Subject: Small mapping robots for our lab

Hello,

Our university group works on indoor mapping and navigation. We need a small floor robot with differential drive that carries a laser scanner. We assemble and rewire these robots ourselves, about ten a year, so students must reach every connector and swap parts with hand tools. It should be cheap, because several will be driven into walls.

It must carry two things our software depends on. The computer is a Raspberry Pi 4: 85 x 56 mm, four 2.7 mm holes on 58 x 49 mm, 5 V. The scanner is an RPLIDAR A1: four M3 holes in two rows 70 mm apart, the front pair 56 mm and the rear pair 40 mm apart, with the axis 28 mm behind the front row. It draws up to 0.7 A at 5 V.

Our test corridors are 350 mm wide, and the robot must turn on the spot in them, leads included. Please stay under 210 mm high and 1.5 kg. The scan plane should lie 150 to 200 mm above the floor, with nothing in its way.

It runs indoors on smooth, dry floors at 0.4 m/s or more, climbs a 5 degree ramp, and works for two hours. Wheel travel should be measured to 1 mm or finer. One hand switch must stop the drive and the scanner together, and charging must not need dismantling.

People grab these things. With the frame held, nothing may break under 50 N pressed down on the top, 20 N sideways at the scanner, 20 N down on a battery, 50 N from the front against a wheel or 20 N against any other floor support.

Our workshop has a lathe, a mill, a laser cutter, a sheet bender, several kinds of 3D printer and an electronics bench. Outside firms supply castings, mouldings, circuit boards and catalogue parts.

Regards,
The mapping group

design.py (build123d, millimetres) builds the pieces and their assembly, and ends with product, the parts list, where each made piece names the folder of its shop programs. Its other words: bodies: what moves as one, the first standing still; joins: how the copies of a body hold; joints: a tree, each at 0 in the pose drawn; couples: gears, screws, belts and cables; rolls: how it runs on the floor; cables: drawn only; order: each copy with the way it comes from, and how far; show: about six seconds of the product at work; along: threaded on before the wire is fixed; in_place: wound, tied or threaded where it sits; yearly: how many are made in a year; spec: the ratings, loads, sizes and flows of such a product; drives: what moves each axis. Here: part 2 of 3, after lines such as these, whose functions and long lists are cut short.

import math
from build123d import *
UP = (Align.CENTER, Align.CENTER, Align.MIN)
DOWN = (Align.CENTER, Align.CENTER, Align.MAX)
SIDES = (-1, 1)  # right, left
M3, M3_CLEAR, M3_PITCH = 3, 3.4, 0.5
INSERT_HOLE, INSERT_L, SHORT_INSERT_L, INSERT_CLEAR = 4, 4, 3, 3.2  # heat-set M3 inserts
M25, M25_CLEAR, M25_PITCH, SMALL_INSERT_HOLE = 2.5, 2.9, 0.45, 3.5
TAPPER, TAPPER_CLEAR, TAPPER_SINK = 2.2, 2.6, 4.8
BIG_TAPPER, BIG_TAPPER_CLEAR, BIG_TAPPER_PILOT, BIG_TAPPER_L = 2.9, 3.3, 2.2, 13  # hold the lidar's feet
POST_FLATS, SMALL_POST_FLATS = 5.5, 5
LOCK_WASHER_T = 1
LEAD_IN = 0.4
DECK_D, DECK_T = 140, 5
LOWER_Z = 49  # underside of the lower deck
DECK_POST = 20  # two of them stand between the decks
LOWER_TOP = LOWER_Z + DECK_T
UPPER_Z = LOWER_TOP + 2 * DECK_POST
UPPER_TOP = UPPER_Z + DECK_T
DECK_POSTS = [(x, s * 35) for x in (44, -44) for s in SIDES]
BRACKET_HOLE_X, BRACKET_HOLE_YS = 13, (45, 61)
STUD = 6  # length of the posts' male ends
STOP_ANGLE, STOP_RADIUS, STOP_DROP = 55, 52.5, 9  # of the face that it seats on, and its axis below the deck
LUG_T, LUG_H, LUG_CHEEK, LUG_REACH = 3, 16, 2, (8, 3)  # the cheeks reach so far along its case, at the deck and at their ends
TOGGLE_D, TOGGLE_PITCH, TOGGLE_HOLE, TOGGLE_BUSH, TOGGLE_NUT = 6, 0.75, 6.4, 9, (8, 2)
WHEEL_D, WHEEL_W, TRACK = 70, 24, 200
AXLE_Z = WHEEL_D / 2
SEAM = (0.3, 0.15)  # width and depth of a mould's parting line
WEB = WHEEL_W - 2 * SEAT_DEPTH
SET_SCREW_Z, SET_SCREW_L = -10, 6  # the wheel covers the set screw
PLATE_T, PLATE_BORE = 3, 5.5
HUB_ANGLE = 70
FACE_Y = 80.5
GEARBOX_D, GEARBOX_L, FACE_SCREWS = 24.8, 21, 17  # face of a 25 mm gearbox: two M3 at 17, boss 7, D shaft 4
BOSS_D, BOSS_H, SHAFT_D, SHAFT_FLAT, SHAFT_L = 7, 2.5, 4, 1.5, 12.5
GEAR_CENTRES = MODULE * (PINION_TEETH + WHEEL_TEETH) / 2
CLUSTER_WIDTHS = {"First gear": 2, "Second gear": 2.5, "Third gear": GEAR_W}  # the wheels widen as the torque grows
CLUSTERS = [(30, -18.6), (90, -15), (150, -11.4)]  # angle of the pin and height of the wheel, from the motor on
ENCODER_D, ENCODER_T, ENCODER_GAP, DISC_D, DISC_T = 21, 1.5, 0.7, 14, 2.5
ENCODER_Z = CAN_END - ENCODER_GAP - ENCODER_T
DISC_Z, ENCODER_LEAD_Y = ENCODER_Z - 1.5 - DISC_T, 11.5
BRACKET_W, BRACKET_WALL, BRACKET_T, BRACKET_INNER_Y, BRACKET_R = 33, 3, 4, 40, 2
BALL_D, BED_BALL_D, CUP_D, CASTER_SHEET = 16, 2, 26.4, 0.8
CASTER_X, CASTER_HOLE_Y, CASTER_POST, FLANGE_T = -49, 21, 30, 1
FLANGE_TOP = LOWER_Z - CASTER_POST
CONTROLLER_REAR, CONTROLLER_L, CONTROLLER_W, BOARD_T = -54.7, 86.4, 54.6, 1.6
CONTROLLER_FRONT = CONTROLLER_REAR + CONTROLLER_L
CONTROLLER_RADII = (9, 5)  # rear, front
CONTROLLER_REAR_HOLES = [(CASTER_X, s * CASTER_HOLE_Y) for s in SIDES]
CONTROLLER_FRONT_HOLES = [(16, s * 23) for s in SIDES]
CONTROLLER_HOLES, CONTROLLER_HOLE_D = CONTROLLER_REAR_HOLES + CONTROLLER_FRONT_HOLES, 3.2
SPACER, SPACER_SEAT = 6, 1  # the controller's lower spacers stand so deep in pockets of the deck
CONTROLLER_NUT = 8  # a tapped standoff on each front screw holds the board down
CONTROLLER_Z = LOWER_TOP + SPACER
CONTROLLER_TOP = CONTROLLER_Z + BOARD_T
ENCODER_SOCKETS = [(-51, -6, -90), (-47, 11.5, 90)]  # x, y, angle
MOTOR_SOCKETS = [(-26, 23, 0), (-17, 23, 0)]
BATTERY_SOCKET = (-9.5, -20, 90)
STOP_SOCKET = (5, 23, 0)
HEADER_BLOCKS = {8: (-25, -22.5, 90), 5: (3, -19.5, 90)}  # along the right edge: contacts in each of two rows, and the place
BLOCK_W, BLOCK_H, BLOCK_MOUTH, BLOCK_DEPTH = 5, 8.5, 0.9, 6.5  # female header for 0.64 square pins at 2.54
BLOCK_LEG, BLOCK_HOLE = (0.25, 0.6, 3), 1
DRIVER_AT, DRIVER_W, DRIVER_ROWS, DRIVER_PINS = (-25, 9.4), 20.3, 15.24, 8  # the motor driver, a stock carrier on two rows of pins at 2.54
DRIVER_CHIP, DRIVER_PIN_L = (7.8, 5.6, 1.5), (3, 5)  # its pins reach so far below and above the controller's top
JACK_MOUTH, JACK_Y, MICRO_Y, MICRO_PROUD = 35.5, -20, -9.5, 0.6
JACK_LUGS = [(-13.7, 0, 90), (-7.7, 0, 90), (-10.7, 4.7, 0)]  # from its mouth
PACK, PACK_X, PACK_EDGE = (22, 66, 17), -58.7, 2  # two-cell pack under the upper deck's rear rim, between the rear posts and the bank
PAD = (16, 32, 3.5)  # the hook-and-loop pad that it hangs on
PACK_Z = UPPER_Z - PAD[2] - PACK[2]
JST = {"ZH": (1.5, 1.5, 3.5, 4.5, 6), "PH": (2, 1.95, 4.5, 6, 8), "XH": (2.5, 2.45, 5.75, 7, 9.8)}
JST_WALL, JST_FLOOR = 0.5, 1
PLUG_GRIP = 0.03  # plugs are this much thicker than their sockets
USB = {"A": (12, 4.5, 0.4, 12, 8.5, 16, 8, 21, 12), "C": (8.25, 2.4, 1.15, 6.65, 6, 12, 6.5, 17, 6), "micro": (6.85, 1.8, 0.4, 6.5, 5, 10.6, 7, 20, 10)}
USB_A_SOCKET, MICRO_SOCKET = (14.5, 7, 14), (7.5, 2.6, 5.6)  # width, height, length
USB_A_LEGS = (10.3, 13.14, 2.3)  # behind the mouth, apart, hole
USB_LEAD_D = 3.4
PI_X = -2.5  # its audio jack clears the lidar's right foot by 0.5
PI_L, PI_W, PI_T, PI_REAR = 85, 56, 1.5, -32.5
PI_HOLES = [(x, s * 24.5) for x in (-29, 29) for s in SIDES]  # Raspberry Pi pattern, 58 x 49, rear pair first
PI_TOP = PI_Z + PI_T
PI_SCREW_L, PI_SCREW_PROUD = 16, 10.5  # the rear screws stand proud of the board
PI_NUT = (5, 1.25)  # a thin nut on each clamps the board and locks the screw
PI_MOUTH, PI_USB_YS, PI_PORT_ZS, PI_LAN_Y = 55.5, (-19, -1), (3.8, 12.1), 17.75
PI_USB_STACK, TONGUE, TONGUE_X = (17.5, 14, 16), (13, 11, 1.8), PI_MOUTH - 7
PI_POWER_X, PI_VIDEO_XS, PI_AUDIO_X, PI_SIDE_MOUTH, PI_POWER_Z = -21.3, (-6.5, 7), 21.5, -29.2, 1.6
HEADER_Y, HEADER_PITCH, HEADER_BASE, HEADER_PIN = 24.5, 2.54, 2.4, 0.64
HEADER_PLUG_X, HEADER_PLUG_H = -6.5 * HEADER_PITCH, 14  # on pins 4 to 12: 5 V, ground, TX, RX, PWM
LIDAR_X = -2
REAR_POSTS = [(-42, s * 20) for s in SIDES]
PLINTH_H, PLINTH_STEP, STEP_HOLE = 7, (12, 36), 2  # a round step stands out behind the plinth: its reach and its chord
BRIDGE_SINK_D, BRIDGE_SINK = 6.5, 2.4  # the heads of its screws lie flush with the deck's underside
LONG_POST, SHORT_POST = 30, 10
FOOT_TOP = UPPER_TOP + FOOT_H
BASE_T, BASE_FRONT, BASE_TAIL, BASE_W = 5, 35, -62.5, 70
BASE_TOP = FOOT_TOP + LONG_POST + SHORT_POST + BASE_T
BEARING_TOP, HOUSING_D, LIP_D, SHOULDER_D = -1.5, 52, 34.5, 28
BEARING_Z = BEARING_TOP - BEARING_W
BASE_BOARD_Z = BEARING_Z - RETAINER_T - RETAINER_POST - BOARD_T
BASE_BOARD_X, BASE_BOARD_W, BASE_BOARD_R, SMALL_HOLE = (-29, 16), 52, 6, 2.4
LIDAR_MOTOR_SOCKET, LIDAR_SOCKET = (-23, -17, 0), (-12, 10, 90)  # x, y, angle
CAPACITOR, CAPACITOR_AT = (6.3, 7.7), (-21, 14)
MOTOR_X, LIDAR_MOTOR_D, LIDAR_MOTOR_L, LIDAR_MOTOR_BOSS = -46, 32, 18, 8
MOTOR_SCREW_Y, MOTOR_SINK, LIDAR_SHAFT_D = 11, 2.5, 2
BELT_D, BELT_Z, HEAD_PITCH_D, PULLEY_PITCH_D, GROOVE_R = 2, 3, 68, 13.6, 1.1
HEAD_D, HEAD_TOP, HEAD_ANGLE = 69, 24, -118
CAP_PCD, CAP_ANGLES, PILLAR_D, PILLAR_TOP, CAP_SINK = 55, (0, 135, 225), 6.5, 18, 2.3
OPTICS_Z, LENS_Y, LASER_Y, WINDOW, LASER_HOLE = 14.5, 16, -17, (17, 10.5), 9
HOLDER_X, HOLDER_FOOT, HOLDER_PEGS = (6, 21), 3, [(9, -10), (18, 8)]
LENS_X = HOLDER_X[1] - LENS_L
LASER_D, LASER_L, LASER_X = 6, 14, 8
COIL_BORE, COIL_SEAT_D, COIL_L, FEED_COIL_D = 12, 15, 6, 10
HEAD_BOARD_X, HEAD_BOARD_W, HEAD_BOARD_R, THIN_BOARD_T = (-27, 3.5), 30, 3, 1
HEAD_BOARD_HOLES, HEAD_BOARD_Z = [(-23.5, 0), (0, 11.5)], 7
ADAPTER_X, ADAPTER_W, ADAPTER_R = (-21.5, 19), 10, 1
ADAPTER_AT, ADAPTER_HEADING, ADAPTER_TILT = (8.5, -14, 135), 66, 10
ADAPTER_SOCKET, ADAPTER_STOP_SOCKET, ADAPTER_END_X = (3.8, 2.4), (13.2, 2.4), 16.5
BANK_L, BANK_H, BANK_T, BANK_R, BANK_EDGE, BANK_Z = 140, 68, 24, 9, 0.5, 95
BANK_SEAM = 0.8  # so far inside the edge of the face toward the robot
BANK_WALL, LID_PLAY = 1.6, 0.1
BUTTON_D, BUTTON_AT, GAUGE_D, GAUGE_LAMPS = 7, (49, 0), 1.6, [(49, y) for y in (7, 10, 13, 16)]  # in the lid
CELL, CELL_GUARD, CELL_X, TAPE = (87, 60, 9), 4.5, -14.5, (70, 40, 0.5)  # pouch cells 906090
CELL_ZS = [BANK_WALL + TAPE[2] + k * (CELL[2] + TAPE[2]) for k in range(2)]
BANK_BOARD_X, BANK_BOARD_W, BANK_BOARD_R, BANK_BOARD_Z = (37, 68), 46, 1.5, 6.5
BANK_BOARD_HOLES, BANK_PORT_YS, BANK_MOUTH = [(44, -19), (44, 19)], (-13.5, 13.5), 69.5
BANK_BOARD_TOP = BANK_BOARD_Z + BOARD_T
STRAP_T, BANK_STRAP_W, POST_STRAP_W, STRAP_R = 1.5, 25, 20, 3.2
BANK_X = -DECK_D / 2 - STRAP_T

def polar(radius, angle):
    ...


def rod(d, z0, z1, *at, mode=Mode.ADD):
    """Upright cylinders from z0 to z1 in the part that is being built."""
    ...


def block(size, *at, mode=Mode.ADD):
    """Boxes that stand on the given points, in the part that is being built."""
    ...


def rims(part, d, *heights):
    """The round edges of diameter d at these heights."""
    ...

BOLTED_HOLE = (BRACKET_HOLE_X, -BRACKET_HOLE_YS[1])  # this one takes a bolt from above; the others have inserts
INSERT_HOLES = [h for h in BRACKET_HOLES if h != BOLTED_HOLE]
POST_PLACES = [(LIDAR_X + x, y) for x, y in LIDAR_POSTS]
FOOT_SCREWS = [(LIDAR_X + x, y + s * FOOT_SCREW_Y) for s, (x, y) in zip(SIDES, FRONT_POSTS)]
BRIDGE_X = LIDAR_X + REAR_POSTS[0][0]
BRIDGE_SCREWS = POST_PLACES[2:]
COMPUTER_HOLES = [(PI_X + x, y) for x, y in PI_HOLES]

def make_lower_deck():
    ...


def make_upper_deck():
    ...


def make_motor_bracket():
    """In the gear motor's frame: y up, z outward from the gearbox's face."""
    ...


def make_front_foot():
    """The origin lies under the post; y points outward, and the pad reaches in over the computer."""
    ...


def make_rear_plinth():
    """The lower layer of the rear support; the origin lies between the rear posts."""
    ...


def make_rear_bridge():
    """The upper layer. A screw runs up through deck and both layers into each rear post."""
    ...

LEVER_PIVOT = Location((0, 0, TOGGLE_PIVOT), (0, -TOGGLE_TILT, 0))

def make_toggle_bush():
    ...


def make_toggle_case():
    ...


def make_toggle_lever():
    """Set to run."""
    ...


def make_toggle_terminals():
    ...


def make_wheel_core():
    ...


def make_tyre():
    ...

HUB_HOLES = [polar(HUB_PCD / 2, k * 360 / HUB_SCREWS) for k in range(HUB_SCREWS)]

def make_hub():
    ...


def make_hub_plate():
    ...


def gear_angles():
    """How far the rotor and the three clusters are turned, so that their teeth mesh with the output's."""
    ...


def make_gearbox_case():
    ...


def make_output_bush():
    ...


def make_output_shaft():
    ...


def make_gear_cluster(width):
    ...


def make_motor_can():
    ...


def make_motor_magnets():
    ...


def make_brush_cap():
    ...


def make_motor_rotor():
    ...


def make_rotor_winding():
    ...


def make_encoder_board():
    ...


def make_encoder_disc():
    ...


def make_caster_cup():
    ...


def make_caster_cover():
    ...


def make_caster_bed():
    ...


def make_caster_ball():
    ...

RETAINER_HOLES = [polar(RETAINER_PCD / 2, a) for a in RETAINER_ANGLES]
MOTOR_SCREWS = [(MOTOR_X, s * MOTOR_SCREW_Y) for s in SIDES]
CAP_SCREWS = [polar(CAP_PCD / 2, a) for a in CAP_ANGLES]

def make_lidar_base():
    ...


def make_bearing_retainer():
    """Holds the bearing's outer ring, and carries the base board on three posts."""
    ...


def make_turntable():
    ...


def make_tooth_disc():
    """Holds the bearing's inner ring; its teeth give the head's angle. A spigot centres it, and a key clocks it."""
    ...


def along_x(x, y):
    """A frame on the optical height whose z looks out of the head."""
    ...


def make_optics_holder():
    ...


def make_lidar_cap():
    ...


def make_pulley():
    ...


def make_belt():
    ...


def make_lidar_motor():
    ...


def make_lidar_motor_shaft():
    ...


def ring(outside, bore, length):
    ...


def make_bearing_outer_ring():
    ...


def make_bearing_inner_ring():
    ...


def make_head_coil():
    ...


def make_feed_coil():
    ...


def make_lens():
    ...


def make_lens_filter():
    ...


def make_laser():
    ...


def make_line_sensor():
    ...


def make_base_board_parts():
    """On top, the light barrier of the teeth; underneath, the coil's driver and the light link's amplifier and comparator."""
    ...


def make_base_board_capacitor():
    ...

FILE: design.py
# ---------------------------------------------------------------- circuit boards, bare

def bare_board(xs, width, radii, thickness, holes=(), hole_d=SMALL_HOLE):
    """From xs[0] to xs[1], with the corner radii of those two ends."""
    with BuildPart() as board:
        with BuildSketch() as outline:
            with Locations((sum(xs) / 2, 0)):
                Rectangle(xs[1] - xs[0], width)
            fillet(outline.vertices().group_by(Axis.X)[0], radii[0])
            fillet(outline.vertices().group_by(Axis.X)[-1], radii[1])
        extrude(amount=thickness)
        if holes:
            with Locations(*holes):
                Hole(hole_d / 2)
    return board.part


def make_controller_board():
    with BuildPart() as board:
        add(bare_board((CONTROLLER_REAR, CONTROLLER_FRONT), CONTROLLER_W, CONTROLLER_RADII, BOARD_T, CONTROLLER_HOLES, CONTROLLER_HOLE_D))
        with BuildSketch():  # slots for the jack's lugs
            for x, y, angle in JACK_LUGS:
                with Locations((JACK_MOUTH + x, JACK_Y + y)):
                    SlotOverall(3, 1, rotation=angle)
        extrude(amount=BOARD_T, mode=Mode.SUBTRACT)
        for count, (x, y, angle) in HEADER_BLOCKS.items():
            with Locations(Location((x, y, 0), (0, 0, angle))):
                with GridLocations(HEADER_PITCH, HEADER_PITCH, 2, count):
                    Hole(BLOCK_HOLE / 2)
        with Locations(DRIVER_AT):
            with GridLocations(HEADER_PITCH, DRIVER_ROWS, DRIVER_PINS, 2):
                Hole(BLOCK_HOLE / 2)
    return board.part


def make_base_board():
    return bare_board(BASE_BOARD_X, BASE_BOARD_W, (BASE_BOARD_R, BASE_BOARD_R), BOARD_T, RETAINER_HOLES)


def make_head_board():
    return bare_board(HEAD_BOARD_X, HEAD_BOARD_W, (HEAD_BOARD_R, HEAD_BOARD_R), THIN_BOARD_T, HEAD_BOARD_HOLES)


def make_adapter_board():
    return bare_board(ADAPTER_X, ADAPTER_W, (ADAPTER_R, ADAPTER_R), THIN_BOARD_T)


def make_bank_board():
    back, apart, d = USB_A_LEGS
    with BuildPart() as board:
        add(bare_board(BANK_BOARD_X, BANK_BOARD_W, (BANK_BOARD_R, BANK_BOARD_R), BOARD_T, BANK_BOARD_HOLES))
        with Locations(*[(BANK_MOUTH - back, y + s * apart / 2) for y in BANK_PORT_YS for s in SIDES]):
            Hole(d / 2)
    return board.part


# ---------------------------------------------------------------- power bank, bought whole, and its straps

def bank_outline(inset=0):
    return RectangleRounded(BANK_L - 2 * inset, BANK_H - 2 * inset, BANK_R - inset, mode=Mode.PRIVATE)


def make_bank_shell():
    end, side = BANK_L / 2 - BANK_WALL, BANK_H / 2 - BANK_WALL
    with BuildPart() as shell:
        with BuildSketch():
            add(bank_outline())
        extrude(amount=BANK_T)
        fillet(shell.edges().filter_by(Plane.XY), BANK_EDGE)
        with BuildSketch():
            add(bank_outline(BANK_SEAM))
            add(bank_outline(BANK_SEAM + SEAM[0]), mode=Mode.SUBTRACT)
        extrude(amount=2 * SEAM[1], mode=Mode.SUBTRACT)
        with BuildSketch(Plane.XY.offset(BANK_WALL)):
            add(bank_outline(BANK_WALL))
        extrude(amount=BANK_T, mode=Mode.SUBTRACT)
        block((16, 1.2, BANK_T - 2 * BANK_WALL), *[(x, s * (side - 0.6), BANK_WALL) for x in (-45, 0, 45) for s in SIDES])  # ledges that the lid is welded on
        rod(5.5, BANK_WALL, BANK_BOARD_Z, *BANK_BOARD_HOLES)
        rod(SMALL_HOLE, BANK_BOARD_Z, BANK_BOARD_TOP + 0.5, *BANK_BOARD_HOLES)
        block((5, 1.6, BANK_BOARD_Z - BANK_WALL), *[(end - 2.5, y, BANK_WALL) for y in BANK_PORT_YS])  # rests under the sockets
        with BuildSketch(Plane.YZ.offset(end)):  # windows of the sockets
            for y, (wide, high, _) in (*[(y, USB_A_SOCKET) for y in BANK_PORT_YS], (0, MICRO_SOCKET)):
                with Locations((y, BANK_BOARD_TOP + high / 2)):
                    RectangleRounded(wide + 0.4, high + 0.4, 0.6)
        extrude(amount=BANK_WALL, mode=Mode.SUBTRACT)
    return shell.part


def make_bank_lid():
    """The origin lies on its outer face."""
    with BuildPart() as lid:
        with BuildSketch():
            add(bank_outline(BANK_WALL + LID_PLAY))
        extrude(amount=-BANK_WALL)
        chamfer(lid.edges().group_by(Axis.Z)[0], 0.3)
        with Locations(BUTTON_AT):
            Hole(BUTTON_D / 2 + LID_PLAY)
        with Locations(*GAUGE_LAMPS):
            Hole(GAUGE_D / 2)
    return lid.part


def make_bank_button():
    with BuildPart() as button:
        rod(BUTTON_D, BANK_T - BANK_WALL - 0.5, BANK_T)
        fillet(rims(button, BUTTON_D, BANK_T), 0.4)
        rod(3, BANK_BOARD_TOP, BANK_T - BANK_WALL)
    return button.part


def make_bank_gauge():
    """Light guides from the four lamps of the charge gauge."""
    with BuildPart() as gauge:
        rod(GAUGE_D, BANK_BOARD_TOP, BANK_T, *GAUGE_LAMPS)
    return gauge.part


def make_pouch_cell():
    with BuildPart() as cell:
        Box(*CELL, align=UP)
        fillet(cell.edges().filter_by(Axis.X), 0.3 * CELL[2])
        block((CELL_GUARD, CELL[1] - 6, 3.6), ((CELL[0] + CELL_GUARD) / 2, 0, CELL[2] / 2 - 1.8))  # protection board under tape
    return cell.part


def slab(size, edge=0):
    with BuildPart() as part:
        Box(*size, align=UP)
        if edge:
            fillet(part.edges(), edge)
    return part.part


def make_foam_tape():
    return slab(TAPE)


def make_motor_battery():
    return slab(PACK, PACK_EDGE)


def make_battery_pad():
    return slab(PAD)


def make_post_strap():
    """Lies round the rear lidar posts, and passes through the bank's strap."""
    rear, half = -DECK_D / 2 + STRAP_R, BANK_STRAP_W / 2
    with BuildSketch() as corners:
        Polygon((rear, -half), (BRIDGE_X, REAR_POSTS[0][1]), (BRIDGE_X, REAR_POSTS[1][1]), (rear, half), align=None)
    with BuildPart() as strap:
        with BuildSketch():
            add(offset(corners.sketch, STRAP_R + STRAP_T, mode=Mode.PRIVATE))
            add(offset(corners.sketch, STRAP_R, mode=Mode.PRIVATE), mode=Mode.SUBTRACT)
        extrude(amount=POST_STRAP_W)
    return strap.part


def make_bank_strap():
    """Lies round the bank, and hangs on the top edge of the posts' strap."""
    back, low, high, hang = BANK_X - BANK_T, BANK_Z - BANK_H / 2, BANK_Z + BANK_H / 2, FOOT_TOP + POST_STRAP_W
    with BuildSketch() as inside:
        Polygon((back, low), (BANK_X, low), (BANK_X, FOOT_TOP - 10), (BANK_X + STRAP_T, FOOT_TOP), (BANK_X + STRAP_T, hang), (BANK_X, hang), (BANK_X - 8, high + 1.5), (back, high), align=None)
    with BuildPart() as strap:
        with BuildSketch(Plane.XZ):
            add(offset(inside.sketch, STRAP_T, mode=Mode.PRIVATE))
            add(inside.sketch, mode=Mode.SUBTRACT)
        extrude(amount=BANK_STRAP_W / 2, both=True)
    return strap.part


# ---------------------------------------------------------------- plugs and sockets

def jst_length(series, pins):
    return (pins - 1) * JST[series][0] + 2 * JST[series][1]


def make_jst_socket(series, pins):
    _, _, depth, height, _ = JST[series]
    length = jst_length(series, pins)
    with BuildPart() as socket:
        Box(length, depth, height, align=UP)
        block((length - 2 * JST_WALL, depth - 2 * JST_WALL, height), (0, 0, JST_FLOOR), mode=Mode.SUBTRACT)
        block((1.4, 1, height), (0, -depth / 2 + 0.4, height / 2), mode=Mode.SUBTRACT)  # keyway
    return socket.part


def make_jst_plug(series, pins):
    _, _, depth, height, mated = JST[series]
    length = jst_length(series, pins)
    with BuildPart() as plug:
        block((length - 2 * JST_WALL, depth - 2 * JST_WALL + PLUG_GRIP, mated - JST_FLOOR), (0, 0, JST_FLOOR))
        block((length, depth - 2 * JST_WALL + PLUG_GRIP, 0.8), (0, 0, mated - 0.8))  # finger flange
        block((1.2, 1, mated - height / 2 - 0.2), (0, -depth / 2 + 0.5, height / 2 + 0.2))  # key
    return plug.part


def usb_mouth(kind, place):
    """Sinks the opening for a plug into the part that is being built; the frame's z points out of the mouth."""
    wide, high, corner, _, deep = USB[kind][:5]
    with BuildSketch(Plane(place), mode=Mode.PRIVATE) as mouth:
        RectangleRounded(wide, high, corner)
    extrude(mouth.sketch, -deep, mode=Mode.SUBTRACT)


def make_usb_socket(kind, size):
    """The origin is the middle of its mouth, and z points out of it."""
    with BuildPart() as socket:
        Box(*size, align=DOWN)
        fillet(socket.edges().filter_by(Axis.Z), 0.4)
        usb_mouth(kind, Location())
    return socket.part


def make_usb_shell(kind):
    wide, high, corner, long, deep = USB[kind][:5]
    with BuildPart() as shell:
        with BuildSketch(Plane.XY.offset(-deep)):
            RectangleRounded(wide, high + PLUG_GRIP, corner)
        extrude(amount=long)
        if kind == "A":  # room for the socket's tongue
            block((wide - 0.6, high / 2, deep), (0, high / 4 - 0.3, -deep), mode=Mode.SUBTRACT)
    return shell.part


def make_usb_grip(kind):
    _, _, _, shell, deep, wide, high, long, relief = USB[kind]
    front = shell - deep
    with BuildPart() as grip:
        block((wide, high, long), (0, 0, front))
        fillet(grip.edges().filter_by(Axis.Z), 0.22 * high)
        fillet(grip.edges().group_by(Axis.Z)[-1], 1)
        block((2 * SEAM[1], SEAM[0], long - 1), *[(s * wide / 2, 0, front) for s in SIDES], mode=Mode.SUBTRACT)
        rod(USB_LEAD_D + 1, front + long, front + long + relief)
        for k in range(relief // 3):  # ribs of the strain relief
            rod(USB_LEAD_D + 2.4, front + long + 3 * k + 1.2, front + long + 3 * k + 3)
    return grip.part


def make_barrel_jack():
    """For a 5.5 x 2.1 plug; the origin lies on the board under its mouth, which looks along x."""
    with BuildPart() as jack:
        block((3.5, 9, 11), (-1.75, 0, 0))
        block((11, 9, 6.5), (-9, 0, 0))
        with Locations(Location((0, 0, 6.5), (0, 90, 0))):
            Cylinder(4, 14.5, align=DOWN)
            Cylinder(3.15, 11, align=DOWN, mode=Mode.SUBTRACT)
            with Locations((0, 0, -2)):
                Cylinder(1, 9, align=DOWN)
    return jack.part


def block_pins(count):
    """Two rows of contacts along y, the first at x = 0."""
    return [(-k * HEADER_PITCH, (n - (count - 1) / 2) * HEADER_PITCH) for k in range(2) for n in range(count)]


def make_header_block(count):
    with BuildPart() as strip:
        block((BLOCK_W, count * HEADER_PITCH, BLOCK_H), (-HEADER_PITCH / 2, 0, 0))
        with BuildSketch(Plane.XY.offset(BLOCK_H)):
            with Locations(*block_pins(count)):
                Rectangle(BLOCK_MOUTH, BLOCK_MOUTH)
        extrude(amount=-BLOCK_DEPTH, mode=Mode.SUBTRACT)
        with BuildSketch(Plane.XY.offset(BLOCK_H)):  # leads the pins in
            with Locations(*block_pins(count)):
                Rectangle(1.5 * BLOCK_MOUTH, 1.5 * BLOCK_MOUTH)
        extrude(amount=-0.3 * BLOCK_MOUTH, taper=45, mode=Mode.SUBTRACT)
    return strip.part


def make_header_contacts(count):
    with BuildPart() as contacts:
        with Locations(*block_pins(count)):
            Box(*BLOCK_LEG, align=DOWN)
    return contacts.part


def make_header_plug():
    with BuildPart() as plug:
        Box(5 * HEADER_PITCH, HEADER_PITCH, HEADER_PLUG_H, align=UP)
        with GridLocations(HEADER_PITCH, 0, 5, 1):
            Box(HEADER_PIN, HEADER_PIN - PLUG_GRIP, 7, align=UP, mode=Mode.SUBTRACT)
    return plug.part


# ---------------------------------------------------------------- motor driver, bought whole; z = 0 is the top of the controller

def make_driver_pins():
    below, above = DRIVER_PIN_L
    with BuildPart() as pins:
        with Locations((0, 0, -below)):
            with GridLocations(HEADER_PITCH, DRIVER_ROWS, DRIVER_PINS, 2):
                Box(HEADER_PIN, HEADER_PIN, below + above, align=UP)
    return pins.part


def make_driver_board():
    with BuildPart() as carrier:
        block((DRIVER_W, DRIVER_W, BOARD_T), (0, 0, HEADER_BASE))
        add(make_driver_pins(), mode=Mode.SUBTRACT)
    return carrier.part


def make_driver_parts():
    with BuildPart() as parts:
        block(DRIVER_CHIP, (0, 0, HEADER_BASE + BOARD_T))
        block((DRIVER_W, HEADER_PITCH, HEADER_BASE), *[(0, s * DRIVER_ROWS / 2, 0) for s in SIDES])
        add(make_driver_pins(), mode=Mode.SUBTRACT)
    return parts.part


# ---------------------------------------------------------------- computer, bought whole; z = 0 is the top of its board

def facing_forward(x, y, z):
    return Plane(origin=(x, y, z), x_dir=(0, 1, 0), z_dir=(1, 0, 0)).location


def facing_right(x, y, z):
    return Location((x, y, z), (90, 0, 0))


def make_computer_board():
    with BuildPart() as board:
        with BuildSketch():
            with Locations((PI_REAR + PI_L / 2, 0)):
                RectangleRounded(PI_L, PI_W, 3)
        extrude(amount=-PI_T)
        with Locations(*PI_HOLES):
            Hole(2.7 / 2)
    return board.part


def spring_slot(wide):
    """The slot round a sprung tongue of a socket's shell; the tongue points along -x."""
    with BuildSketch(mode=Mode.PRIVATE) as slot:
        Rectangle(6, wide)
        with Locations((0.5, 0)):
            Trapezoid(wide - 0.7, 5, 85, rotation=90, mode=Mode.SUBTRACT)
    return slot.sketch


def usb_stack():
    """Shell of two USB-A sockets; the origin lies on the board under its mouth."""
    long, wide, high = PI_USB_STACK
    with BuildPart() as stack:
        block(PI_USB_STACK, (-long / 2, 0, 0))
        block((0.4, wide + 1, high - 0.5), (-0.2, 0, 0.9))  # flared lip
        block((2.8, wide + 0.6, 8.5), (1.4 - long, 0, 2))  # flaps of the back plate
        with BuildSketch(Plane.XZ):  # embossed rib
            with Locations((-7.5, high / 2)):
                SlotOverall(5.5, 1.6)
        extrude(amount=wide / 2 + 0.3, both=True)
        for s in SIDES:
            with BuildSketch(Plane.XZ.offset(s * wide / 2)):
                with Locations(*[(-4.5, z) for z in PI_PORT_ZS]):
                    add(spring_slot(3))
                with Locations((-12, 2.5), (-12, 13)):  # dimples
                    Circle(0.7)
            extrude(amount=0.4, both=True, mode=Mode.SUBTRACT)
        with BuildSketch(Plane.XY.offset(high)):
            with GridLocations(0, 6, 1, 2):
                with Locations((-4.5, 0)):
                    add(spring_slot(2.6))
                with Locations((-13, 0)):
                    Circle(0.5)
        extrude(amount=-0.4, mode=Mode.SUBTRACT)
        for z in PI_PORT_ZS:
            usb_mouth("A", facing_forward(0, 0, z))
            block(TONGUE, (TONGUE_X - PI_MOUTH, 0, z), mode=Mode.SUBTRACT)
    return stack.part


def make_computer_sockets():
    with BuildPart() as metal:
        with Locations(*[(PI_MOUTH, y) for y in PI_USB_YS]):
            add(usb_stack())
        block((21.3, 16, 13.5), (PI_MOUTH - 10.65, PI_LAN_Y, 0))
        block((14, 11.8, 7), (PI_MOUTH - 7, PI_LAN_Y, 4.5), mode=Mode.SUBTRACT)
        block((14, 6, 3), (PI_MOUTH - 7, PI_LAN_Y, 1.5), mode=Mode.SUBTRACT)
        with BuildSketch(Plane(facing_right(PI_POWER_X, PI_SIDE_MOUTH, PI_POWER_Z))):
            RectangleRounded(9, 2 * PI_POWER_Z, 1.3)
        extrude(amount=-7.4)
        usb_mouth("C", facing_right(PI_POWER_X, PI_SIDE_MOUTH, PI_POWER_Z))
        for x in PI_VIDEO_XS:
            block((6.6, 7.5, 3), (x, PI_SIDE_MOUTH + 3.75, 0))
            block((5, 0.4, 4), (x, PI_SIDE_MOUTH + 0.2, -0.5))  # flared lips
            block((5.9, 5, 2.2), (x, PI_SIDE_MOUTH + 2.5, 0.4), mode=Mode.SUBTRACT)
        block((15, 15, 1.2), (-3.25, 4.5, 0))  # processor and its lid
        with BuildSketch(Plane.XY.offset(1.2)):
            with Locations((-3.25, 4.5)):
                RectangleRounded(13, 13, 1.5)
        extrude(amount=1.1, taper=30)
        block((3.2, 2.5, 0.7), (33, 3, 0), (-14, -3, 0))  # crystals
        block((10.6, 13, 1.7), (-20.5, 14, 0))  # radio shield
        block((11.5, 12, 1.4), (PI_REAR + 7.5, 0, -PI_T - 1.4))  # card slot
        block((10, 11.1, 0.8), (PI_REAR + 6.75, 0, -PI_T - 1), mode=Mode.SUBTRACT)
    return metal.part


def make_computer_chips():
    with BuildPart() as black:
        block((20 * HEADER_PITCH, 2 * HEADER_PITCH, HEADER_BASE), (0, HEADER_Y, 0))
        block((2 * HEADER_PITCH, 2 * HEADER_PITCH, HEADER_BASE), (29, 18.4, 0))  # header for power over the network
        block((10, 15, 1), (12, 4.5, 0))  # memory
        block((8, 8, 0.9), (27, -4, 0))
        block((6, 6, 0.9), (26, 10, 0))
        block((5, 5, 0.9), (-22.5, -15.5, 0))
        block((2.5, 3, 1.5), *[(x, y, 0) for x, y in ((-16.5, -18), (-16.5, -13.5), (-27.5, -17), (-12, -19), (31.5, -14))])
        for x, y, columns, rows in ((-24, -20.5, 5, 1), (-13, -14, 1, 4), (-22.5, -10.5, 4, 1), (33.5, -21, 2, 4), (21, -9, 1, 3)):  # resistors and capacitors
            with Locations((x, y, 0)):
                with GridLocations(2.2, 1.6, columns, rows):
                    Box(1.6, 0.8, 0.8, align=UP)
        block((6, 12.5, 6), (PI_AUDIO_X, -PI_W / 2 + 6.25, 0))
        with Locations(facing_right(PI_AUDIO_X, -PI_W / 2 - 2.4, 3)):
            Cylinder(2.9, 2.4, align=DOWN)
            Cylinder(1.8, 12, align=DOWN, mode=Mode.SUBTRACT)
        block((1.2, 22.4, 5.5), (-30.2, 0, 0), (12.3, -16.5, 0))  # latches of the ribbon sockets
    return black.part


def make_computer_ribbon_sockets():
    with BuildPart() as sockets:
        block((2.6, 21, 4.8), (-28.3, 0, 0), (14.2, -16.5, 0))
    return sockets.part


def make_computer_pins():
    with BuildPart() as pins:
        for x, y, count in ((0, HEADER_Y, 20), (29, 18.4, 2)):
            with Locations((x, y, HEADER_BASE)):
                with GridLocations(HEADER_PITCH, HEADER_PITCH, count, 2):
                    Box(HEADER_PIN, HEADER_PIN, 6, align=UP)
    return pins.part


def make_computer_tongues(y):
    with BuildPart() as tongues:
        block((*TONGUE[:2], TONGUE[2] + PLUG_GRIP), *[(TONGUE_X, y, z) for z in PI_PORT_ZS])  # pressed into the sockets
    return tongues.part


def make_memory_card():
    return slab((15, 11, 0.8 + PLUG_GRIP))


# ---------------------------------------------------------------- screws, nuts and posts

def make_pan_screw(d, length):
    head_d, head_h = {M3: (5.6, 2.4), M25: (5, 2.1), TAPPER: (4.2, 1.8), BIG_TAPPER: (5.5, 2.4)}[d]
    taps = d in (TAPPER, BIG_TAPPER)
    with BuildPart() as screw:
        rod(head_d, 0, head_h)
        fillet(rims(screw, head_d, head_h), 0.55 * head_h)
        point = 0.8 * d if taps else 0.12 * d
        rod(d, point - length, 0)
        with Locations((0, 0, -length)):
            Cone(d / 2 - (0.4 * d if taps else point), d / 2, point, align=UP)
        for size in ((0.5 * head_d, 0.2 * d), (0.2 * d, 0.5 * head_d)):  # cross recess
            block((*size, head_h), (0, 0, 0.45 * head_h), mode=Mode.SUBTRACT)
    return screw.part


def make_button_screw(length):
    """M2.5; its low head lies under the pad of a front foot."""
    head_d, head_h = 4.7, 1.5
    with BuildPart() as screw:
        rod(head_d, 0, head_h)
        fillet(rims(screw, head_d, head_h), 1.1)
        rod(M25, -length, 0)
        chamfer(rims(screw, M25, -length), 0.3)
        with BuildSketch(Plane.XY.offset(head_h)):
            RegularPolygon(0.75, 6, major_radius=False)
        extrude(amount=-1, mode=Mode.SUBTRACT)
    return screw.part


def make_countersunk_screw(length):
    """M2.5, ISO 7046; the origin is the middle of its head's top."""
    head_d, head_h = 4.7, 1.5
    cone = (head_d - M25) / 2
    with BuildPart() as screw:
        rod(head_d, cone - head_h, 0)
        with Locations((0, 0, -head_h)):
            Cone(M25 / 2, head_d / 2, cone, align=UP)
        rod(M25, -length, -head_h)
        chamfer(rims(screw, M25, -length), 0.3)
        for size in ((0.55 * head_d, 0.2 * M25), (0.2 * M25, 0.55 * head_d)):  # cross recess
            block((*size, 1), (0, 0, -1), mode=Mode.SUBTRACT)
    return screw.part


def make_set_screw():
    with BuildPart() as screw:
        rod(M3, -SET_SCREW_L, 0)
        chamfer(rims(screw, M3, -SET_SCREW_L), 0.35)
        with BuildSketch():
            RegularPolygon(0.75, 6, major_radius=False)
        extrude(amount=-2, mode=Mode.SUBTRACT)
    return screw.part


def make_lock_washer():
    with BuildPart() as washer:
        add(ring(5.6, 3.1, LOCK_WASHER_T))
        block((3, 0.4, LOCK_WASHER_T), (2.5, 0, 0), mode=Mode.SUBTRACT)
    return washer.part


def make_insert(d, outside, length):
    with BuildPart() as insert:
        rod(outside, -length, 0)
        Hole(d / 2)
    return insert.part


def make_hexagon(flats, length, bore, depth=None, stud=0):
    """A nut, a spacer or a post. The bore runs through, or depth into each end that has no stud."""
    with BuildPart() as post:
        Cylinder(0.59 * flats, length, align=UP)
        chamfer(post.edges().filter_by(GeomType.CIRCLE), 0.07 * flats)
        with BuildSketch():
            RegularPolygon(flats / 2, 6, major_radius=False)
        extrude(amount=length, mode=Mode.INTERSECT)
        rod(bore, length - (depth or length), length, mode=Mode.SUBTRACT)
        if stud:
            rod(bore, -stud, 0)
            chamfer(rims(post, bore, -stud), 0.3)
        elif depth:
            rod(bore, 0, depth, mode=Mode.SUBTRACT)
    return post.part


def make_spacer():
    """Under the controller; the screw finds its bore by the lead-in."""
    length, bore = SPACER + SPACER_SEAT, CONTROLLER_HOLE_D
    with BuildPart() as spacer:
        add(make_hexagon(POST_FLATS, length, bore))
        chamfer(rims(spacer, bore, 0, length), LEAD_IN)
    return spacer.part


# ---------------------------------------------------------------- places

def axle(side, out, spin=0):
    """A frame on the axle, so far out on that side, with z outward."""
    return Rot(0, 0, 90 + 90 * side) * Location((0, -out, AXLE_Z), (90, 0, 0)) * Rot(0, 0, spin)


def from_below(x, y, z):
    return Location((x, y, z), (180, 0, 0))

def on_controller(x, y, angle):
    return Location((x, y, CONTROLLER_TOP), (0, 0, angle))


def under_base_board(x, y, angle):
    return LIDAR * from_below(x, y, BASE_BOARD_Z) * Rot(0, 0, angle)


LIDAR = Pos(LIDAR_X, 0, BASE_TOP)
HEAD = LIDAR * Rot(0, 0, HEAD_ANGLE)
LIDAR_MOTOR = LIDAR * Pos(MOTOR_X, 0, -BASE_T)
COMPUTER = Pos(PI_X, 0, PI_TOP)
CASTER = Pos(CASTER_X, 0, 0)
BANK = Plane(origin=(BANK_X, 0, BANK_Z), x_dir=(0, 1, 0), z_dir=(-1, 0, 0)).location
ADAPTER_PLACE = Pos(*ADAPTER_AT) * Rot(0, 0, ADAPTER_HEADING) * Rot(0, -ADAPTER_TILT, 0) * Rot(-90, 0, 0)
MOTORS = [axle(s, FACE_Y) for s in SIDES]
HUBS = [axle(s, TRACK / 2, HUB_ANGLE) for s in SIDES]
ROTOR_ANGLE, *CLUSTER_ANGLES = gear_angles()
CLUSTER_PLACES = [Location((*polar(GEAR_CENTRES, a), z), (0, 0, turn)) for (a, z), turn in zip(CLUSTERS, CLUSTER_ANGLES)]
ENCODER_PORTS = [on_controller(*at) for at in ENCODER_SOCKETS]
MOTOR_PORTS = [on_controller(*at) for at in MOTOR_SOCKETS]
BATTERY_PORT = on_controller(*BATTERY_SOCKET)
DRIVER = on_controller(*DRIVER_AT, 0)
BLOCK_PLACES = {count: on_controller(*at) * Pos(HEADER_PITCH / 2, 0, 0) for count, at in HEADER_BLOCKS.items()}
STOP = Plane(origin=(*polar(STOP_RADIUS, STOP_ANGLE), UPPER_Z - STOP_DROP), x_dir=(*polar(1, STOP_ANGLE + 90), 0), z_dir=(*polar(1, STOP_ANGLE), 0)).location
STOP_LEVER = STOP * LEVER_PIVOT
STOP_PORTS = [on_controller(*STOP_SOCKET), ADAPTER_PLACE * Pos(*ADAPTER_STOP_SOCKET, THIN_BOARD_T)]
SCAN_MOTOR_PORT, LIDAR_PORT = under_base_board(*LIDAR_MOTOR_SOCKET), under_base_board(*LIDAR_SOCKET)
HARNESS_PORT = ADAPTER_PLACE * Pos(*ADAPTER_SOCKET, THIN_BOARD_T)
SERIAL_PORT = ADAPTER_PLACE * facing_forward(ADAPTER_END_X, 0, THIN_BOARD_T + JST["ZH"][2] / 2)
HEADER_PORT = COMPUTER * Pos(HEADER_PLUG_X, HEADER_Y + HEADER_PITCH / 2, HEADER_BASE)
BANK_PORTS = [BANK * facing_forward(BANK_MOUTH, y, BANK_BOARD_TOP + USB_A_SOCKET[1] / 2) for y in BANK_PORT_YS]
MICRO_PORT = facing_forward(CONTROLLER_FRONT + MICRO_PROUD, MICRO_Y, CONTROLLER_Z - MICRO_SOCKET[1] / 2)
BANK_INLET = BANK * facing_forward(BANK_MOUTH, 0, BANK_BOARD_TOP + MICRO_SOCKET[1] / 2)
A_PLUGS = [COMPUTER * facing_forward(PI_MOUTH, PI_USB_YS[1], PI_PORT_ZS[1]), BANK_PORTS[0]]
C_PLUG = COMPUTER * facing_right(PI_POWER_X, PI_SIDE_MOUTH, PI_POWER_Z)
INNER_HOLES = [h for h in INSERT_HOLES if abs(h[1]) == BRACKET_HOLE_YS[0] and h != (-BRACKET_HOLE_X, -BRACKET_HOLE_YS[0])]
OUTER_HOLES = [h for h in INSERT_HOLES if h not in INNER_HOLES]

if __name__ == "__main__":
    bracket, foot, core, tyre, hub, hub_plate = make_motor_bracket(), make_front_foot(), make_wheel_core(), make_tyre(), make_hub(), make_hub_plate()
    case, bush, output = make_gearbox_case(), make_output_bush(), make_output_shaft()
    first, second, third = [make_gear_cluster(width) for width in CLUSTER_WIDTHS.values()]
    can, magnets, brush_cap, rotor, winding = make_motor_can(), make_motor_magnets(), make_brush_cap(), make_motor_rotor(), make_rotor_winding()
    encoder, encoder_disc, cell, tape = make_encoder_board(), make_encoder_disc(), make_pouch_cell(), make_foam_tape()
    m3 = {length: make_pan_screw(M3, length) for length in (6, 8, 12, 20, 25)}
    motor_screw, tall_screw, thin_nut = make_pan_screw(M25, 5), make_countersunk_screw(PI_SCREW_L), make_hexagon(*PI_NUT, M25)
    tapper, big_tapper = {length: make_pan_screw(TAPPER, length) for length in (9.5, 13)}, make_pan_screw(BIG_TAPPER, BIG_TAPPER_L)
    button_screw, set_screw, washer, nut = make_button_screw(5), make_set_screw(), make_lock_washer(), make_hexagon(POST_FLATS, 2.4, M3)
    deck_post, deck_stud_post = make_hexagon(POST_FLATS, DECK_POST, M3, 8), make_hexagon(POST_FLATS, DECK_POST, M3, 8, STUD)
    long_post, short_post = make_hexagon(POST_FLATS, LONG_POST, M3, 8, STUD), make_hexagon(POST_FLATS, SHORT_POST, M3, 7, STUD)
    caster_post, rear_post = make_hexagon(POST_FLATS, CASTER_POST, M3, 10), make_hexagon(POST_FLATS, LONG_POST, M3, 10)
    computer_post = make_hexagon(SMALL_POST_FLATS, SPACER, M25, 4.5, STUD)
    spacer, tapped_spacer, nut_post = make_spacer(), make_hexagon(POST_FLATS, SPACER, M3), make_hexagon(POST_FLATS, CONTROLLER_NUT, M3)
    insert, small_insert = make_insert(M3, INSERT_HOLE, INSERT_L), make_insert(M25, SMALL_INSERT_HOLE, SHORT_INSERT_L)
    sockets = {kind: make_jst_socket(*kind) for kind in (("ZH", 2), ("ZH", 4), ("ZH", 5), ("ZH", 7), ("PH", 2), ("PH", 7), ("XH", 3))}
    plugs = {kind: make_jst_plug(*kind) for kind in sockets}
    a_socket, micro_socket, a_shell, a_grip = make_usb_socket("A", USB_A_SOCKET), make_usb_socket("micro", MICRO_SOCKET), make_usb_shell("A"), make_usb_grip("A")
    assembly = Compound(children=[
        Pos(0, 0, LOWER_Z) * make_lower_deck(),  # Lower deck-1
        Pos(0, 0, UPPER_Z) * make_upper_deck(),  # Upper deck-1
        *[Pos(x, y, LOWER_TOP) * deck_post for x, y in DECK_POSTS],  # Lower post
        *[Pos(x, y, LOWER_TOP + DECK_POST) * deck_stud_post for x, y in DECK_POSTS],  # Upper post
        *[from_below(x, y, LOWER_Z) * m3[12] for x, y in DECK_POSTS],  # Post screw
        *[Pos(x, y, UPPER_TOP) * m3[12] for x, y in DECK_POSTS],  # Post screw
        *[from_below(x, y, LOWER_Z) * insert for x, y in INSERT_HOLES],  # Deck insert
        MOTORS[0] * bracket,  # Right motor bracket-1
        MOTORS[1] * bracket,  # Left motor bracket-1
        *[from_below(x, y, LOWER_Z - BRACKET_T) * m3[8] for x, y in INNER_HOLES],  # Black screw
        *[from_below(x, y, LOWER_Z - BRACKET_T) * m3[8] for x, y in OUTER_HOLES],  # Bright screw
        Pos(*BOLTED_HOLE, LOWER_TOP) * m3[12],  # Bracket bolt-1
        Pos(*BOLTED_HOLE, LOWER_Z - BRACKET_T - 2.4) * nut,  # Nut-1
        *[at * case for at in MOTORS],  # Gearbox case
        *[at * bush for at in MOTORS],  # Output bush
        *[at * Rot(0, 0, HUB_ANGLE) * output for at in MOTORS],  # Output shaft
        *[at * CLUSTER_PLACES[0] * first for at in MOTORS],  # First gear
        *[at * CLUSTER_PLACES[1] * second for at in MOTORS],  # Second gear
        *[at * CLUSTER_PLACES[2] * third for at in MOTORS],  # Third gear
        *[at * can for at in MOTORS],  # Motor can
        *[at * magnets for at in MOTORS],  # Motor magnets
        *[at * brush_cap for at in MOTORS],  # Brush cap
        *[at * Rot(0, 0, ROTOR_ANGLE) * rotor for at in MOTORS],  # Motor rotor
        *[at * Rot(0, 0, ROTOR_ANGLE) * winding for at in MOTORS],  # Rotor winding
        *[at * encoder for at in MOTORS],  # Encoder board
        *[at * encoder_disc for at in MOTORS],  # Encoder disc
        *[at * Pos(a * FACE_SCREWS / 2, 0, BRACKET_WALL) * m3[6] for at in MOTORS for a in SIDES],  # Face screw
        *[at * hub for at in HUBS],  # Hub
        *[at * Location((SHAFT_FLAT + SET_SCREW_L, 0, SET_SCREW_Z), (0, 90, 0)) * set_screw for at in HUBS],  # Set screw
        *[axle(s, TRACK / 2) * core for s in SIDES],  # Wheel core
        *[axle(s, TRACK / 2) * tyre for s in SIDES],  # Tyre
        *[at * Pos(0, 0, WEB / 2) * hub_plate for at in HUBS],  # Hub plate
        *[at * Pos(x, y, WEB / 2 + PLATE_T) * washer for at in HUBS for x, y in HUB_HOLES],  # Lock washer
        *[at * Pos(x, y, WEB / 2 + PLATE_T + LOCK_WASHER_T) * m3[12] for at in HUBS for x, y in HUB_HOLES],  # Hub screw
        CASTER * make_caster_cup(),  # Caster cup-1
        CASTER * make_caster_cover(),  # Caster cover-1
        CASTER * make_caster_bed(),  # Caster bed-1
        CASTER * Pos(0, 0, BALL_D / 2) * make_caster_ball(),  # Caster ball-1
        *[Pos(x, y, FLANGE_TOP) * caster_post for x, y in CONTROLLER_REAR_HOLES],  # Caster post
        *[from_below(x, y, FLANGE_TOP - FLANGE_T) * m3[8] for x, y in CONTROLLER_REAR_HOLES],  # Black screw
        Pos(0, 0, CONTROLLER_Z) * make_controller_board(),  # Controller board-1
        *[Pos(x, y, LOWER_TOP - SPACER_SEAT) * spacer for x, y in CONTROLLER_HOLES],  # Spacer
        *[Pos(x, y, CONTROLLER_TOP) * tapped_spacer for x, y in CONTROLLER_REAR_HOLES],  # Tapped spacer
        *[Pos(x, y, CONTROLLER_TOP + SPACER) * m3[25] for x, y in CONTROLLER_REAR_HOLES],  # Long controller screw
        *[from_below(x, y, LOWER_Z) * m3[20] for x, y in CONTROLLER_FRONT_HOLES],  # Short controller screw
        *[Pos(x, y, CONTROLLER_TOP) * nut_post for x, y in CONTROLLER_FRONT_HOLES],  # Controller standoff
        BLOCK_PLACES[8] * make_header_block(8),  # Long header block-1
        BLOCK_PLACES[8] * make_header_contacts(8),  # Long header contacts-1
        BLOCK_PLACES[5] * make_header_block(5),  # Short header block-1
        BLOCK_PLACES[5] * make_header_contacts(5),  # Short header contacts-1
        DRIVER * make_driver_board(),  # Driver board-1
        DRIVER * make_driver_parts(),  # Driver parts-1
        DRIVER * make_driver_pins(),  # Driver pins-1
        *[at * sockets["ZH", 4] for at in ENCODER_PORTS],  # Encoder socket
        *[at * plugs["ZH", 4] for at in ENCODER_PORTS],  # Encoder plug
        *[at * sockets["PH", 2] for at in MOTOR_PORTS],  # Motor socket
        *[at * plugs["PH", 2] for at in MOTOR_PORTS],  # Motor plug
        BATTERY_PORT * sockets["XH", 3],  # Battery socket-1
        BATTERY_PORT * plugs["XH", 3],  # Battery plug-1
        *[at * sockets["ZH", 2] for at in STOP_PORTS],  # Stop socket
        *[at * plugs["ZH", 2] for at in STOP_PORTS],  # Stop plug
        STOP * make_toggle_bush(),  # Stop switch bush-1
        STOP * make_toggle_case(),  # Stop switch case-1
        STOP * make_toggle_terminals(),  # Stop switch terminals-1
        STOP * make_toggle_lever(),  # Stop switch lever-1
        STOP * Pos(0, 0, LUG_T) * make_hexagon(*TOGGLE_NUT, TOGGLE_D),  # Stop switch nut-1
        Pos(JACK_MOUTH, JACK_Y, CONTROLLER_TOP) * make_barrel_jack(),  # Barrel jack-1
        MICRO_PORT * micro_socket,  # Micro socket-1
        MICRO_PORT * make_usb_shell("micro"),  # Micro plug shell-1
        MICRO_PORT * make_usb_grip("micro"),  # Micro plug grip-1
        Pos(PACK_X, 0, UPPER_Z - PAD[2]) * make_battery_pad(),  # Battery pad-1
        Pos(PACK_X, 0, PACK_Z) * make_motor_battery(),  # Motor battery-1
        COMPUTER * make_computer_board(),  # Computer board-1
        COMPUTER * make_computer_sockets(),  # Computer sockets-1
        COMPUTER * make_computer_chips(),  # Computer chips-1
        COMPUTER * make_computer_ribbon_sockets(),  # Computer ribbon sockets-1
        COMPUTER * make_computer_pins(),  # Computer pins-1
        COMPUTER * make_computer_tongues(PI_USB_YS[0]),  # Computer black tongues-1
        COMPUTER * make_computer_tongues(PI_USB_YS[1]),  # Computer blue tongues-1
        COMPUTER * Pos(PI_REAR + 4.25, 0, -PI_T - 1) * make_memory_card(),  # Memory card-1
        *[from_below(x, y, UPPER_Z) * small_insert for x, y in COMPUTER_HOLES],  # Small insert
        *[Pos(x, y, UPPER_TOP) * computer_post for x, y in COMPUTER_HOLES],  # Computer spacer
        *[Pos(x, y, PI_TOP) * thin_nut for x, y in COMPUTER_HOLES[:2]],  # Thin nut
        *[Pos(x, y, PI_TOP + PI_SCREW_PROUD) * tall_screw for x, y in COMPUTER_HOLES[:2]],  # Long computer screw
        *[Pos(x, y, PI_TOP) * button_screw for x, y in COMPUTER_HOLES[2:]],  # Short computer screw
        *[at * a_shell for at in A_PLUGS],  # A plug shell
        *[at * a_grip for at in A_PLUGS],  # A plug grip
        C_PLUG * make_usb_shell("C"),  # C plug shell-1
        C_PLUG * make_usb_grip("C"),  # C plug grip-1
        HEADER_PORT * make_header_plug(),  # Header plug-1
        *[Pos(x, y, UPPER_TOP) * Rot(0, 0, 90 - 90 * s) * foot for s, (x, y) in zip(SIDES, POST_PLACES)],  # Front foot
        Pos(BRIDGE_X, 0, UPPER_TOP) * make_rear_plinth(),  # Rear plinth-1
        Pos(BRIDGE_X, 0, UPPER_TOP + PLINTH_H) * make_rear_bridge(),  # Rear bridge-1
        *[from_below(x, y, UPPER_Z + BRIDGE_SINK) * m3[25] for x, y in BRIDGE_SCREWS],  # Bridge screw
        *[from_below(x, y, UPPER_Z) * big_tapper for x, y in FOOT_SCREWS],  # Foot screw
        *[Pos(x, y, FOOT_TOP) * insert for x, y in POST_PLACES[:2]],  # Insert
        *[Pos(x, y, FOOT_TOP) * long_post for x, y in POST_PLACES[:2]],  # Long lidar post
        *[Pos(x, y, FOOT_TOP) * rear_post for x, y in POST_PLACES[2:]],  # Rear lidar post
        *[Pos(x, y, FOOT_TOP + LONG_POST) * Rot(0, 0, 30) * short_post for x, y in POST_PLACES],  # Short lidar post
        *[Pos(x, y, BASE_TOP) * washer for x, y in POST_PLACES],  # Black lock washer
        *[Pos(x, y, BASE_TOP + LOCK_WASHER_T) * m3[12] for x, y in POST_PLACES],  # Lidar screw
        LIDAR * make_lidar_base(),  # Lidar base-1
        LIDAR * Pos(0, 0, BEARING_Z) * make_bearing_outer_ring(),  # Bearing outer ring-1
        LIDAR * Pos(0, 0, BEARING_Z) * make_bearing_inner_ring(),  # Bearing inner ring-1
        LIDAR * Pos(0, 0, BEARING_Z) * make_bearing_retainer(),  # Bearing retainer-1
        LIDAR * Pos(0, 0, BASE_BOARD_Z) * make_base_board(),  # Base board-1
        LIDAR * Pos(0, 0, BASE_BOARD_Z) * make_base_board_parts(),  # Base board parts-1
        LIDAR * Pos(*CAPACITOR_AT, BASE_BOARD_Z) * make_base_board_capacitor(),  # Base board capacitor-1
        SCAN_MOTOR_PORT * sockets["PH", 2],  # Scan motor socket-1
        SCAN_MOTOR_PORT * plugs["PH", 2],  # Scan motor plug-1
        LIDAR_PORT * sockets["PH", 7],  # Lidar socket-1
        LIDAR_PORT * plugs["PH", 7],  # Lidar plug-1
        LIDAR * Pos(0, 0, BASE_BOARD_Z + BOARD_T) * make_feed_coil(),  # Feed coil-1
        *[LIDAR * from_below(x, y, BASE_BOARD_Z) * tapper[13] for x, y in RETAINER_HOLES],  # Base board screw
        LIDAR_MOTOR * make_lidar_motor(),  # Lidar motor-1
        LIDAR_MOTOR * make_lidar_motor_shaft(),  # Lidar motor shaft-1
        *[LIDAR * Pos(x, y, -MOTOR_SINK) * motor_screw for x, y in MOTOR_SCREWS],  # Lidar motor screw
        LIDAR * Pos(MOTOR_X, 0, 0) * make_pulley(),  # Pulley-1
        LIDAR * Pos(0, 0, BELT_Z) * make_belt(),  # Belt-1
        HEAD * make_turntable(),  # Turntable-1
        HEAD * Pos(0, 0, BEARING_TOP - COIL_L) * make_head_coil(),  # Head coil-1
        HEAD * Pos(0, 0, BEARING_Z) * make_tooth_disc(),  # Tooth disc-1
        HEAD * make_optics_holder(),  # Optics holder-1
        HEAD * along_x(LENS_X, LENS_Y) * make_lens(),  # Lens-1
        HEAD * along_x(LENS_X, LENS_Y) * make_lens_filter(),  # Lens filter-1
        HEAD * along_x(LASER_X, LASER_Y) * make_laser(),  # Laser-1
        HEAD * along_x(HOLDER_X[0], LENS_Y) * make_line_sensor(),  # Line sensor-1
        HEAD * Pos(0, 0, HEAD_BOARD_Z) * make_head_board(),  # Head board-1
        HEAD * make_lidar_cap(),  # Lidar cap-1
        *[HEAD * Pos(x, y, HEAD_TOP - CAP_SINK) * tapper[9.5] for x, y in CAP_SCREWS],  # Cap screw
        ADAPTER_PLACE * make_adapter_board(),  # Adapter board-1
        HARNESS_PORT * sockets["ZH", 7],  # Harness socket-1
        HARNESS_PORT * plugs["ZH", 7],  # Harness plug-1
        SERIAL_PORT * sockets["ZH", 5],  # Serial socket-1
        SERIAL_PORT * plugs["ZH", 5],  # Serial plug-1
        BANK * make_bank_shell(),  # Bank shell-1
        BANK * Pos(0, 0, BANK_T) * make_bank_lid(),  # Bank lid-1
        BANK * Pos(0, 0, BANK_BOARD_Z) * make_bank_board(),  # Bank board-1
        *[at * a_socket for at in BANK_PORTS],  # A socket
        BANK_INLET * micro_socket,  # Bank inlet-1
        BANK * Pos(*BUTTON_AT) * make_bank_button(),  # Bank button-1
        BANK * make_bank_gauge(),  # Bank gauge-1
        *[BANK * Pos(CELL_X, 0, z - TAPE[2]) * tape for z in CELL_ZS],  # Foam tape
        *[BANK * Pos(CELL_X, 0, z) * cell for z in CELL_ZS],  # Pouch cell
        Pos(0, 0, FOOT_TOP) * make_post_strap(),  # Post strap-1
        make_bank_strap(),  # Bank strap-1
    ])


# ---------------------------------------------------------------- cables

def spot(place, x=0, y=0, z=0):
    """A point of a frame, in the robot's coordinates."""
    return (place * Pos(x, y, z)).position


def way(place, x=0, y=0, z=1):
    return spot(place, x, y, z) - spot(place)


def lead(d, finish, start, points, end, body="frame"):
    """A cable that leaves the first point along start, and reaches the last along end."""
    points = [Vector(p) for p in points]
    runs = [(b - a).normalized() for a, b in zip(points, points[1:])]
    ways = [Vector(start), *[a + b for a, b in zip(runs, runs[1:])], Vector(end)]
    return {"d": d, "finish": finish, "through": [[body, [round(v, 2) for v in p], [round(v, 3) for v in w.normalized()]] for p, w in zip(points, ways)]}


def pin(port, series, pins, k, out=0):
    """Where wire k leaves a plug, or so far out from there."""
    return spot(port, (k - (pins - 1) / 2) * JST[series][0], 0, JST[series][4] + out)


def tail(port, kind, out=0):
    """Where the cable leaves a USB plug, or so far out from there."""
    _, _, _, shell, deep, _, _, grip, relief = USB[kind]
    return spot(port, z=shell - deep + grip + relief + out)


def usb_leads():
    power = [(-24, -67, 102), (-28, -80, 93), (-35, -92, 85), (-41, -97, 72), (-46, -93, 57), (-50, -81, 46), (-55, -65, 47), (-60, -49, 60), (-64, -40, 77.5), (-66.6, -37.3, 95.5),
             (-67.5, -44, 113), (-65, -58, 125), (-58, -73, 123), (-48, -85, 113), (-34, -92, 106), (-12, -97, 105), (12, -98, 109), (25, -89, 114), (33, -66, 118),
             (35.5, -35, 120.8), (30, -19, 124.2), (19, -8, 123.5), (4, 3, 122), (-4, 17, 121), (-8, 31, 121), (-18, 47, 119), (-36, 68, 114), (-52, 90, 110), (-58.5, 107, 108.5), (-63.5, 115, 108.5), (-71.5, 117.7, 108.5), (-79.7, 114.3, 108.5)]
    coil = [(51.5 + 17.5 * math.cos(a), 14 + 15.5 * math.sin(a), 56.5 + 0.65 * k) for k in range(19) for a in [math.radians(90 + 45 * k)]]
    data = [(105, -1, 121), (119, 0, 118), (128.5, 2, 107), (131, 5, 96), (127, 8, 82), (117, 11, 74), (96, 17, 67), (74, 26, 59.5), *coil,
            (38.5, 5, 70), (47, 2.8, 72.5), (56, 7, 74), (66, 11, 71.5), (75.5, 7, 67.5), (77.5, -1, 63), (72.5, -7.5, 59.4)]
    return [lead(USB_LEAD_D, "white plastic", way(C_PLUG), [tail(C_PLUG, "C"), *power, tail(A_PLUGS[1], "A")], -way(A_PLUGS[1])),
            lead(USB_LEAD_D, "#e2d5b2 plastic", way(A_PLUGS[0]), [tail(A_PLUGS[0], "A"), *data, tail(MICRO_PORT, "micro")], -way(MICRO_PORT))]


def drive_leads():
    """Six wires from each gear motor, up through the deck's slot and back along the controller."""
    leads, down = [], (0, 0, -1)
    for s, motor, encoder_port, motor_port in zip(SIDES, MOTORS, ENCODER_PORTS, MOTOR_PORTS):
        root = lambda x: spot(motor, -s * x, ENCODER_LEAD_Y, ENCODER_Z + ENCODER_T / 2)
        for k, colour in enumerate(("blue", "yellow", "white", "green")):  # sensor supply, channel A, channel B, ground
            x, end = 4 - 1.5 * k, pin(encoder_port, "ZH", 4, k)
            points = [root(x), (x, s * 30.5, 56), (x - 5, s * 31.5, 64.5 - 1.2 * k), (-22, s * (31.5 - 0.3 * k), 65 - 1.2 * k), (-34, s * 30, 68 - 1.3 * k),
                      (-41 + 0.6 * k, s * 21, 70.7 - 0.7 * k), (end.X + 4.5, end.Y + s * 1.5, 71.2 - 0.1 * k), end]
            leads.append(lead(1, f"{colour} plastic", (0, 0, 1), points, down))
        for k, colour in enumerate(("red", "black")):
            x, end = -2 - 1.6 * k, pin(motor_port, "PH", 2, k)
            if s < 0:
                points = [(x - 0.5, -29.3, 55), (x - 5, -29.3, 62.5 - k), (-15 - k, -29, 69.5 - 1.5 * k), (-24, -21, 76.5 - 1.5 * k), (end.X, 0, 77.5 - k), (end.X, end.Y - 6, 76)]
            else:
                points = [(x, 30, 57), (x - 1, 30, 68), (x - 5, 27.5, 75.5 - k), (end.X + 2.5, end.Y + 1, 75.5 - k)]
            leads.append(lead(1.2, f"{colour} plastic", (0, 0, 1), [root(x), *points, end], down))
    for k, (colour, d) in enumerate((("white", 1), ("red", 1.6), ("black", 1.6))):  # the pack's thermistor, plus and minus
        end = pin(BATTERY_PORT, "XH", 3, k)
        leads.append(lead(d, f"{colour} plastic", (1, 0, 0), [(PACK_X + PACK[0] / 2, end.Y, PACK_Z + 9), (end.X - 9, end.Y, PACK_Z + 8), end], down))
    return leads
